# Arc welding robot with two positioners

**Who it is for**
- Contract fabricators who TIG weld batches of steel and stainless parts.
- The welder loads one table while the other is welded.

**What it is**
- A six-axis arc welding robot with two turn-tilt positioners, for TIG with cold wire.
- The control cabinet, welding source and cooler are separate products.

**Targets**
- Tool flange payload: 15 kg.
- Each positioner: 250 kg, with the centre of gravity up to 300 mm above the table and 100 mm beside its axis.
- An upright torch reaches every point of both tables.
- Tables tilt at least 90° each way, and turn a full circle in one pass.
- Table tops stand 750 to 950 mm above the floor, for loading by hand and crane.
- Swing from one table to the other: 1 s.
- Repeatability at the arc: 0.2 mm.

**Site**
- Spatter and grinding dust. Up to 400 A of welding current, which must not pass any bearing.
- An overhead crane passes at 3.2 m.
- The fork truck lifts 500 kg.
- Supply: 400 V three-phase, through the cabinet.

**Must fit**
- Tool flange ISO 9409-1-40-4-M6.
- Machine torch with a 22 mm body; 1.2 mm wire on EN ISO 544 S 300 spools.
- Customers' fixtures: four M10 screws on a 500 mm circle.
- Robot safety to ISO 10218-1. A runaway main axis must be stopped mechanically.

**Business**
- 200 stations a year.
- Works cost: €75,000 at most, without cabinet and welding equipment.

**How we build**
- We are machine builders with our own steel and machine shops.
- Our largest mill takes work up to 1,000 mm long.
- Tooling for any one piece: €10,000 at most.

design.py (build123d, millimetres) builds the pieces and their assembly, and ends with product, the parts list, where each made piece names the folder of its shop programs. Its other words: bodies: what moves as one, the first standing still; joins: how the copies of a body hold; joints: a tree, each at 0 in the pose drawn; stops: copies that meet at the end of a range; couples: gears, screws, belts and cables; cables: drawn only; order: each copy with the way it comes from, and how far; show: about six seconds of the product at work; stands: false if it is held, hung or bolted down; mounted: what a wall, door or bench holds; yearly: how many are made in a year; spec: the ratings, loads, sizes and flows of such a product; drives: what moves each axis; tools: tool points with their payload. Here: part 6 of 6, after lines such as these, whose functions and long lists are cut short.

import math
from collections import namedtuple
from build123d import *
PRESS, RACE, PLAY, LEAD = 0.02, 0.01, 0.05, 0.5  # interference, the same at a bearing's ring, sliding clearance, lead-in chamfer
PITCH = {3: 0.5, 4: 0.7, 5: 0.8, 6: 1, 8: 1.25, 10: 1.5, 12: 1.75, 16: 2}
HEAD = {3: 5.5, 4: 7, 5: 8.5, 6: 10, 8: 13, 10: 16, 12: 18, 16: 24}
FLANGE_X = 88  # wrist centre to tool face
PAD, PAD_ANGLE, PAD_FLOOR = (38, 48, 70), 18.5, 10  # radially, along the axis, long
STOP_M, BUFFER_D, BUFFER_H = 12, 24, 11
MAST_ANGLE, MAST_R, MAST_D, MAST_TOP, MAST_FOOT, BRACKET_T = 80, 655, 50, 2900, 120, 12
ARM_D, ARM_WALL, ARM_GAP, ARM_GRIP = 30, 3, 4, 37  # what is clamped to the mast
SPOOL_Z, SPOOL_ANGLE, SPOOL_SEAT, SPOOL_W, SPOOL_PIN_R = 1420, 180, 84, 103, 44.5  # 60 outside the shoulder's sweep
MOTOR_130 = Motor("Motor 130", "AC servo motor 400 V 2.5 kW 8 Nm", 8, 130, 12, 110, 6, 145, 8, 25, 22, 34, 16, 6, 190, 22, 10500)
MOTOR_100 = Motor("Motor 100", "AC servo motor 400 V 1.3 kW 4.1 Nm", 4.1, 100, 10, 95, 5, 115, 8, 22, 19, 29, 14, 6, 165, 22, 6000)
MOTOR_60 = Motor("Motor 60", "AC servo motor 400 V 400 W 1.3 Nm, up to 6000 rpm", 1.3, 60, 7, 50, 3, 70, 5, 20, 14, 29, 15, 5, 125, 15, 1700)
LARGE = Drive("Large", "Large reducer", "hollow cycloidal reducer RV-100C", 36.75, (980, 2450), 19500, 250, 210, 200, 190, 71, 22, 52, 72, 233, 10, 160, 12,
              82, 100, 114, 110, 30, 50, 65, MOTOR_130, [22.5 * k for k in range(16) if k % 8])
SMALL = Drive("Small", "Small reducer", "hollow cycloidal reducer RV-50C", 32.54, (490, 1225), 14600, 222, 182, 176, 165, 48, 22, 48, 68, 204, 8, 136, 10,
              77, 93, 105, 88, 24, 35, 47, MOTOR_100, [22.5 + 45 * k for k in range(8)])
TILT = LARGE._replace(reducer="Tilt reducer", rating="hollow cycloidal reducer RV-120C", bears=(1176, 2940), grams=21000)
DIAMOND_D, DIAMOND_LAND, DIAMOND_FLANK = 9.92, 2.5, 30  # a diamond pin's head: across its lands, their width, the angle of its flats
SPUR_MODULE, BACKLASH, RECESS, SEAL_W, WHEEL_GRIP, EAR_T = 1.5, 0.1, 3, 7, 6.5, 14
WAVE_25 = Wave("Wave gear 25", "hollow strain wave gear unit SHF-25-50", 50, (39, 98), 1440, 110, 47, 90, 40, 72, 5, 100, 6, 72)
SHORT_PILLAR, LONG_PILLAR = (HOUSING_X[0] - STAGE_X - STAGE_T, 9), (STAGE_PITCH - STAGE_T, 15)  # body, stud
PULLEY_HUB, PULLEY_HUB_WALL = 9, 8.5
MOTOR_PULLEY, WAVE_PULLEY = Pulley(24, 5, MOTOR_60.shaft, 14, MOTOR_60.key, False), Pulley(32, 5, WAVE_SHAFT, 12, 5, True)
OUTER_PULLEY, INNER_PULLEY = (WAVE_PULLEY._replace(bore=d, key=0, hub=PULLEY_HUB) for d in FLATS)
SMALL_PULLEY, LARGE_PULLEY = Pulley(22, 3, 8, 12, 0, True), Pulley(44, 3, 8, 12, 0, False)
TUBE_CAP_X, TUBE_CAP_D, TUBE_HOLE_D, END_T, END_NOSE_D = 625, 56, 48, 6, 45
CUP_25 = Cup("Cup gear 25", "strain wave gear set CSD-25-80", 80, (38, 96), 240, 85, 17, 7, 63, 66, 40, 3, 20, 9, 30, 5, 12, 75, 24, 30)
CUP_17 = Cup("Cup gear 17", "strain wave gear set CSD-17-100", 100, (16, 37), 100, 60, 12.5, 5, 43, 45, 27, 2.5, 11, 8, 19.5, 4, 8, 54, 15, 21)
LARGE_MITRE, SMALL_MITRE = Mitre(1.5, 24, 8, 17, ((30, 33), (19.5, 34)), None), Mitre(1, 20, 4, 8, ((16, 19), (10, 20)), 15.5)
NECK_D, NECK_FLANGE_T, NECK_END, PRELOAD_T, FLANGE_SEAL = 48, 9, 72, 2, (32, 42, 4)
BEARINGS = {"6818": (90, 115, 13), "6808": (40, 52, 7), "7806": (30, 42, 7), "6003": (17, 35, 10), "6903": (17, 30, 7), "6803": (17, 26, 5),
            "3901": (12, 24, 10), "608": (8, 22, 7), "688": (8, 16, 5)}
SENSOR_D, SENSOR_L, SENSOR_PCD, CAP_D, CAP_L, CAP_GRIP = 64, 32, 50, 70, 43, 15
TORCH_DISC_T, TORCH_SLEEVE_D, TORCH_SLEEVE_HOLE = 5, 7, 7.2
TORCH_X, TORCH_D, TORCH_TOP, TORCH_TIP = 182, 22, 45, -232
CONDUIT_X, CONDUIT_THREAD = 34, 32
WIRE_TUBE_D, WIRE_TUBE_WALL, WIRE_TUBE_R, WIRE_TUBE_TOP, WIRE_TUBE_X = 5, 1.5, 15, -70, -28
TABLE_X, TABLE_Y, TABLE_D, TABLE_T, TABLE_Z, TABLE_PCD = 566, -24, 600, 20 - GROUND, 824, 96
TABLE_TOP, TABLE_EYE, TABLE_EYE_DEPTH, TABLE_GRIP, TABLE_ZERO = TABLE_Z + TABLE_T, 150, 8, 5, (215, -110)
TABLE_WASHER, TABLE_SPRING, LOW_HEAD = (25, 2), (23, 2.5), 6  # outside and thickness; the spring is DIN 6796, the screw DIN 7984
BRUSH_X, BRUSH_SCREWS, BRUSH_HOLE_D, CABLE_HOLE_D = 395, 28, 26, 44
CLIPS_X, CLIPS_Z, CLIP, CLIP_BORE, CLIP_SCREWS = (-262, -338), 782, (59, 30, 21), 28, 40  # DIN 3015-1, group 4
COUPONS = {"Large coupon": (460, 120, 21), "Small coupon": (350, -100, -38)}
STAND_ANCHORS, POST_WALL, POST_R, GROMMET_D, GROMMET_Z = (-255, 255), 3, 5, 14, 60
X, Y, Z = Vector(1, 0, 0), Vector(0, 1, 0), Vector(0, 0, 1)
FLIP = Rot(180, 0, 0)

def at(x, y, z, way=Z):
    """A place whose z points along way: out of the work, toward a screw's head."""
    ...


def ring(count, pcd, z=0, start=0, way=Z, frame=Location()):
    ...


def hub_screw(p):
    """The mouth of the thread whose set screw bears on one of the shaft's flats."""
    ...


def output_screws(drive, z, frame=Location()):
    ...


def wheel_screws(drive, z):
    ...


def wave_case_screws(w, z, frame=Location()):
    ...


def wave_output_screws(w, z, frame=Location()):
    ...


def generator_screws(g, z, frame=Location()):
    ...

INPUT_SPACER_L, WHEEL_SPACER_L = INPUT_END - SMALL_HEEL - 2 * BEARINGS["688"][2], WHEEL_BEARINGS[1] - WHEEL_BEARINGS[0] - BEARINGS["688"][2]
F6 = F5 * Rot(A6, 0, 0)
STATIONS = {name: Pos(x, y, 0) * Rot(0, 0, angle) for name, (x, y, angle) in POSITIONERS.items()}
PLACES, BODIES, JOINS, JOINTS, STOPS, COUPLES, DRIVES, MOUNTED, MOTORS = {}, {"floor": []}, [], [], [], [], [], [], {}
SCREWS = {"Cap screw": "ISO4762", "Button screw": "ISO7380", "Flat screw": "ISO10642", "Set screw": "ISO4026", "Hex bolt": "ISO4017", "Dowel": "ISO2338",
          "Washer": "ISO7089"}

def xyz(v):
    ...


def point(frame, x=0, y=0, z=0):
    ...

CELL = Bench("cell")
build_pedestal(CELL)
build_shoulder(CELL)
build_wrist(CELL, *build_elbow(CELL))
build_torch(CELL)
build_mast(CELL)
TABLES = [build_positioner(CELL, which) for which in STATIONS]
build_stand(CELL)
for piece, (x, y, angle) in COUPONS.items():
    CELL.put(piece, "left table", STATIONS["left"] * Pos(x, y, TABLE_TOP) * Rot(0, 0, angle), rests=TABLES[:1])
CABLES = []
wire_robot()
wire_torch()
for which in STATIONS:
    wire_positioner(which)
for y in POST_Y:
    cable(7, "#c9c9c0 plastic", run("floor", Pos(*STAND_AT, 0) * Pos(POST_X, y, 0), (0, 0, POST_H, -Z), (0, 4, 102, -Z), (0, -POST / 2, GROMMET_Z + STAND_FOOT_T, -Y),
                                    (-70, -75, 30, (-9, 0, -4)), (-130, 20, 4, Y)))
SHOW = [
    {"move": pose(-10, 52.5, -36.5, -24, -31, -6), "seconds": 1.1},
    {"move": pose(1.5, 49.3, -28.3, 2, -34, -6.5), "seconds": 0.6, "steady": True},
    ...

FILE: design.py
# ================================================================ product
ORANGE, ARM_ORANGE, BLUE, GREY, DARK = (f"{colour} paint" for colour in ("#e8792a", "#e4581c", "#1f64a8", "#45474f", "#3f423c"))
STEEL, ALLOY, CAST_ALLOY, GEAR_STEEL = "mild steel S235", "aluminium 6061-T6", "aluminium A356", "case-hardening steel 16MnCr5"
MADE = {
    (STEEL, GREY): ["Pedestal plate", "Pedestal tube", "Pedestal flange", "Gusset", "Mast gusset", "Mast shelf", "Mast foot", "Mast socket", "Mast", "Boom",
                    "Guide arm", "Guide post", "Connector panel"],
    (STEEL, BLUE): ["Column plate", "Tilt seat", "Column rib", "Column back", "Column lid", "Column door", "Stand foot", "Post", "Post top"],
    (STEEL, ARM_ORANGE): ["Swing plate", "Beam", "Beam foot", "Turn seat", "Box side", "Box cover", "Side cover", "End cover"],
    (STEEL, ORANGE): ["Forearm tube", "Top plate"],
    (STEEL, DARK): ["Forearm end"],
    (STEEL, "steel"): ["Table", "Table hub", "Tilt spacer", "Base ring", "End washer"],
    ("structural steel S355", BLUE): ["Column front"],
    ("structural steel S355", "blackened steel"): ["Torch holder"],
    ("cast iron", GREY): ["Base", "Large gear case", "Small gear case"],
    (CAST_ALLOY, ORANGE): ["Carousel", "Drum cover", "Upper arm", "Elbow housing", "Hood"],
    (ALLOY, ORANGE): ["Shoulder cover", "Elbow cover", "Nose housing"],
    (ALLOY, DARK): ["Wrist block", "Gear cheek", "Belt cheek", "Cheek cover", "Barrel", "Barrel lid"],
    (ALLOY, "black paint"): ["Zero block"],
    (ALLOY, "aluminium"): ["Large cable tube", "Small cable tube", "Foot plate", "Stage plate", "Bearing carrier", "Motor ring", "Input carrier", "Bearing sleeve",
                           "Sensor cap", "Torch clamp", "Guide clip", "Zero plate", "Hatch", "Load plate", "Type plate"],
    (GEAR_STEEL, "steel"): ["Large wheel", "Large pinion", "Small wheel", "Small pinion", "Swing wheel", "Idler", "Wrist pinion"],
    ("steel C45", "steel"): ["Forearm root", "Outer shaft", "Bearing cup", "Idler pin", "Wheel pin", "Tension bush", "Neck", "Preload washer", "Preload spacer"],
    ("alloy steel 42CrMo4", "steel"): ["Cross shaft", "Input shaft", "Tool flange", "Stop pin", "Elbow stop pin", "Stop dog"],
    ("bearing steel 100Cr6", "steel"): ["Inner shaft"],
    ("acetal (POM)", "white plastic"): ["Large cable guard", "Small cable guard"],
    ("phenolic laminate", "#6b4423 plastic"): ["Insulating disc", "Centre sleeve", "Drive pin", "Torch insulator"],
    ("brass C260", "brass"): ["Wire guide"],
    ("FR4", "green plastic"): ["Signal board"],
}


def threads(places, m, depth):
    return [{"male": False, "d": m, "pitch": PITCH[m], "from": xyz(place.position), "to": xyz(point(place, z=-depth))} for place in places]


def thread(male, d, pitch, z0, z1, x=0):
    return {"male": male, "d": d, "pitch": pitch, "from": [x, 0, z0], "to": [x, 0, z1]}


def bought(name, finish, material, grams, **more):
    return {"bought": name, "finish": finish, "material": material, "grams": round(grams), **more}


pieces = {name: {"folder": name.lower().replace(" ", "_"), "material": material, "finish": finish} for (material, finish), names in MADE.items() for name in names}
for name in COUPONS:
    pieces[name] = {"bought": f"{name.lower()} for trial welds, 8 mm", "finish": "steel", "material": "steel", "prop": True}
for name in PLACES:
    kind, _, size = name.rpartition(" ")
    if kind in SCREWS:
        pieces[name] = {"bought": f"{SCREWS[kind]} {size}"}
    elif kind == "Diamond pin":
        pieces[name] = {"bought": f"hardened diamond locating pin {size}, shank m6, head {DIAMOND_D}", "finish": "steel", "material": "steel"}
    elif kind == "O-ring":
        pieces[name] = {"bought": f"ORING {size}", "material": "rubber NBR"}
pieces["Cap screw M10x25"]["finish"] = "zinc steel"  # in the elbow's web
for number, (bore, outside, wide) in BEARINGS.items():
    for race in ("inner", "outer"):
        kind = f"flush ground angular contact ball bearing {number}" if number == "7806" else f"sealed ball bearing {number}-2RS"
        pieces[f"Bearing {number} {race}"] = {"bought": f"{kind} {bore}x{outside}x{wide}", "finish": "steel"}
for m in (MOTOR_130, MOTOR_100, MOTOR_60):
    kind = f"{m.rating} with 24 V brake, resolver and thermal protector, shaft {m.shaft} x {m.reach - m.collar} to order"
    for part, share in (("stator", 0.56), ("rotor", 0.22), ("brake", 0.14), ("resolver", 0.08)):
        pieces[f"{m.name} {part}"] = bought(kind, "black paint", "steel", share * m.grams)
    pieces[f"{m.name} rotor"] |= {"finish": "steel", "threads": threads([Pos(0, 0, m.reach - LEAD)], 6, 12)}
    pieces[f"Plug M{m.plug}"] = bought(f"keyed servo plug M{m.plug} 630 V", "nickel", "brass", m.plug ** 3 / 220)
for d in (LARGE, SMALL, TILT):
    pieces[f"{d.reducer} case"] = bought(d.rating, "steel", "steel", 0.27 * d.grams)
    pieces[f"{d.reducer} output"] = bought(d.rating, "steel", "steel", 0.68 * d.grams, threads=threads(output_screws(d, 0), d.out_screw, 22))
    pieces[f"{d.reducer} input"] = bought(d.rating, "steel", "steel", 0.05 * d.grams, threads=threads(wheel_screws(d, -d.hub), 6, d.hub - d.length - 1))
    pieces[f"{d.name} seal"] = bought(f"radial shaft seal DIN 3760 {d.tube}x{d.seal}x{SEAL_W}", "black rubber", "rubber NBR", 15)
for part, share, holes in (("case", 0.45, threads(wave_case_screws(WAVE_25, -WAVE_25.length), 4, 9)),
                           ("output", 0.35, threads(wave_output_screws(WAVE_25, 0), WAVE_25.out_screw, 12)), ("generator", 0.2, [])):
    pieces[f"{WAVE_25.name} {part}"] = bought(WAVE_25.rating, "steel", "steel", share * WAVE_25.grams, threads=holes)
for g in (CUP_25, CUP_17):
    pieces[f"{g.name} circular spline"] = bought(g.rating, "steel", "steel", 0.4 * g.grams)
    pieces[f"{g.name} flexspline"] = bought(g.rating, "steel", "steel", 0.2 * g.grams)
    pieces[f"{g.name} generator"] = bought(g.rating, "steel", "steel", 0.4 * g.grams, threads=threads(generator_screws(g, 0), 3, g.spline))
for name, p in (("Motor", MOTOR_PULLEY), ("Wave", WAVE_PULLEY), ("Outer shaft", OUTER_PULLEY), ("Inner shaft", INNER_PULLEY), ("Small", SMALL_PULLEY), ("Large", LARGE_PULLEY)):
    kind = f"toothed pulley HTD {p.pitch}M, {p.teeth} teeth, one flange, bore {p.bore} with {'a keyway' if p.key else 'flats'}"
    pieces[f"{name} pulley"] = {"bought": kind, "finish": "aluminium", "material": "aluminium"}
    if p.hub:
        pieces[f"{name} pulley"] |= {"bought": f"{kind}, hub tapped M4", "threads": threads([hub_screw(p)], 4, PULLEY_HUB_WALL)}
for name, (length, stud) in (("Short", SHORT_PILLAR), ("Long", LONG_PILLAR)):
    male = thread(True, 6, PITCH[6], length, length + stud)
    pieces[f"{name} pillar"] = {"bought": f"hexagon spacer M6 x {length}, male and female", "finish": "zinc steel", "material": "steel", "threads": [male, *threads([FLIP], 6, 13)]}
for name, g in (("Large", LARGE_MITRE), ("Small", SMALL_MITRE)):
    pieces[f"{name} mitre"] = {"bought": f"hardened mitre gear module {g.module}, {g.teeth} teeth, bore {g.bore} with {'a pin hole' if g.pin else 'flats'}",
                               "finish": "steel", "material": "steel"}
pieces |= {
    "Motor belt": bought("toothed belt HTD 315-5M-09", "black rubber", "rubber", 11),
    "Wrist belt": bought("toothed belt HTD 270-3M-09", "black rubber", "rubber", 6),
    "Flange seal": bought("radial shaft seal {}x{}x{}".format(*FLANGE_SEAL), "black rubber", "rubber FKM", 3),
    "Tube cap": bought(f"blanking plug for a hole of {TUBE_HOLE_D}", "#d9702a plastic", "TPE", 6),
    "Buffer": bought(f"polyurethane buffer ring {HEAD[STOP_M]}x{BUFFER_D}x{BUFFER_H}, 90 Shore A", "black rubber", "TPU", 3),
    "Buffer block": bought("polyurethane buffer block {}x{}x{} with a bonded base, 95 Shore A".format(*PAD), "#c98a4b rubber", "TPU", 155),
    "Needle bearing": bought("sealed needle roller bearing HK 0812-2RS 8x12x12", "steel", "steel", 3),
    "Input spacer": bought(f"ground spacer ring 8x10x{INPUT_SPACER_L:g}", "steel", "steel", 1),
    "Wheel spacer": {"bought": f"ground spacer ring 8x10x{WHEEL_SPACER_L:g}", "finish": "steel", "material": "steel"},
    "Floor anchor": bought("floor anchor M16 with washer", "blackened steel", "steel", 140),
    "Stand anchor": bought("floor anchor M8 with washer", "blackened steel", "steel", 15),
    "Earth socket": bought("welding cable socket 400 A", "black plastic", "brass", 110, threads=[thread(True, 24, 1.5, 0, -24)]),
    "Socket nut": bought("lock nut M24x1.5", "nickel", "brass", 20, threads=[thread(False, 24, 1.5, 0, 6)]),
    "Mast plug": bought(f"ribbed tube plug {MAST_D}", "black plastic", "TPE", 8),
    "Boom plug": bought(f"ribbed tube plug {ARM_D}", "black plastic", "TPE", 2),
    "Post grommet": bought(f"cable grommet for a hole of {GROMMET_D}", "black rubber", "rubber", 1),
    "Beam grommet": bought(f"cable grommet for a hole of {CABLE_HOLE_D}", "black rubber", "rubber", 8),
    "Socket": bought("heavy duty socket Han 16 B, 40 poles and earth, 500 V 16 A", "grey paint", "aluminium", 240),
    "Signal socket": bought("heavy duty socket Han 16 B with a 72 DD insert, 72 poles and earth, 250 V 10 A", "grey paint", "aluminium", 240),
    "Cable lug": bought("ring lug M6 for the earth wire, 6 mm2", "nickel", "copper", 2),
    "Shaft washer": bought("wide washer DIN 9021 M4", "zinc steel", "steel", 1),
    "Lock washer": {"bought": "serrated lock washer DIN 6798 M6", "finish": "zinc steel", "material": "steel"},  # drawn flat
    "Cover plug": bought("screw plug M16 with hexagon socket", "zinc steel", "steel", 30, threads=[thread(True, 16, PITCH[16], 0, -10)]),
    "Mast clamp": bought(f"T clamp connector for tubes of {MAST_D} and {ARM_D}, with its screws", "aluminium", "aluminium", 520),
    "Post clamp": bought(f"T clamp connector for two tubes of {ARM_D}, with its screws", "aluminium", "aluminium", 300),
    "Spring balancer": bought("spring balancer 2 to 4 kg with 2.5 m of cord, on a pipe clamp", "light grey paint", "aluminium", 900),
    "Hub spindle": bought("wire spool hub with friction brake and hand nut", "zinc steel", "steel", 800),
    "Brake hub": bought("wire spool hub with friction brake and hand nut", "black plastic", "PA6", 250, threads=[thread(True, 50, 3, SPOOL_W, SPOOL_W + 16)]),
    "Hub nut": bought("hand nut M50x3 for a wire spool hub", "black plastic", "PA6", 40, threads=[thread(False, 50, 3, 0, 16)]),
    "Wire spool": bought("welding wire spool EN ISO 544 S 300, 15 kg", "black plastic", "PS", 700),
    "Wire coil": bought("welding wire spool EN ISO 544 S 300, 15 kg", "copper", "steel", 15000),
    "Pipe clip": bought(f"half of a pipe clamp DIN 3015-1 for {CLIP_BORE}", "#1f64a8 plastic", "PP", 15),
    "Insulating bush": bought("insulating flanged bush M10, glass fibre laminate", "#6b4423 plastic", "phenolic laminate", 2),
    "Table washer": bought("hardened washer M10, {} x {}".format(*TABLE_WASHER), "zinc steel", "steel", 6),
    "Spring washer": bought("conical spring washer DIN 6796 M10", "blackened steel", "spring steel", 6),  # drawn flat
    "Low screw M10x25": bought("low head cap screw DIN 7984 M10x25", "blackened steel", "steel", 22, threads=[thread(True, 10, PITCH[10], 0, -25)]),
    "Insulating sleeve": {"bought": f"insulating sleeve M5, {TORCH_SLEEVE_D} across, glass fibre laminate", "finish": "#6b4423 plastic", "material": "phenolic laminate"},
    "Liner nipple": bought(f"wire liner nipple with a stem of {WIRE_TUBE_D}", "brass", "brass", 35),
    "Shock sensor": bought("torch shock sensor 24 V", "steel", "aluminium", 450, threads=threads(ring(4, SENSOR_PCD, SENSOR_L), 5, 11)),
    "Torch": bought("TIG machine torch 400 A, water cooled", "black plastic", "brass", 650,
                    threads=[thread(True, 12, 1, TORCH_TIP + 48, TORCH_TIP + 36), thread(False, CONDUIT_THREAD, 1.5, 28, 16, CONDUIT_X)]),
    "Gas nozzle": bought("ceramic gas nozzle, size 8", "#e89aa8 plastic", "ceramic", 25, threads=[thread(False, 12, 1, 48, 36)]),
    "Corrugated hose": bought("corrugated conduit NW 36 with swivel fitting", "black plastic", "PA6", 90, threads=[thread(True, CONDUIT_THREAD, 1.5, 0, -11)]),
    "Wire drive": bought("cold wire drive 24 V 40 W", "dark grey paint", "aluminium", 900, threads=threads([Pos(x, 0, 0) for x in (-28, 28)], 5, 13)),
    "Earth brush": bought("sprung welding earth brush 400 A in an insulating holder", "copper", "copper", 170),
    "Brush holder": bought("sprung welding earth brush 400 A in an insulating holder", "black plastic", "bakelite", 50),
    "Button box": bought("start and emergency stop station 24 V", "black plastic", "ABS", 220, threads=threads([at(0, y, 0, -Z) for y in (-62, 62)], 5, 12)),
    "Button lid": bought("start and emergency stop station 24 V", "#cfcfc8 plastic", "ABS", 150),
    "Stop button": bought("start and emergency stop station 24 V", "#c0281e plastic", "ABS", 50),
}

product = {
    "name": "Six-axis arc welding robot on a pedestal, with two turn-tilt positioners",
    "yearly": 200,
    "pieces": pieces,
    "bodies": BODIES,
    "joins": JOINS,
    "joints": JOINTS,  # each axis has its whole range; the controller keeps out the poses in which links, torch, mast and positioners meet
    "stops": STOPS,
    "couples": COUPLES,
    "drives": DRIVES,
    "tools": [{"on": "Tool flange-1", "at": xyz(point(F6, FLANGE_X)), "payload_kg": 15}]
    + [{"on": top, "at": xyz(point(frame, TABLE_X, TABLE_Y, TABLE_TOP)), "payload_kg": 250} for top, frame in zip(TABLES, STATIONS.values())],
    "cables": CABLES,
    "order": CELL.steps,
    "show": SHOW,
    "stands": False,
    "mounted": MOUNTED,  # anchored to the floor
    # Grams: 220 kg for the arm; pedestal, mast, torch, stand and 2 x 350 kg of positioners are estimates.
    "spec": {"grams": 1140000, "volts": 400, "mates": [["Tool flange-1", "PCD 40"]]},
}
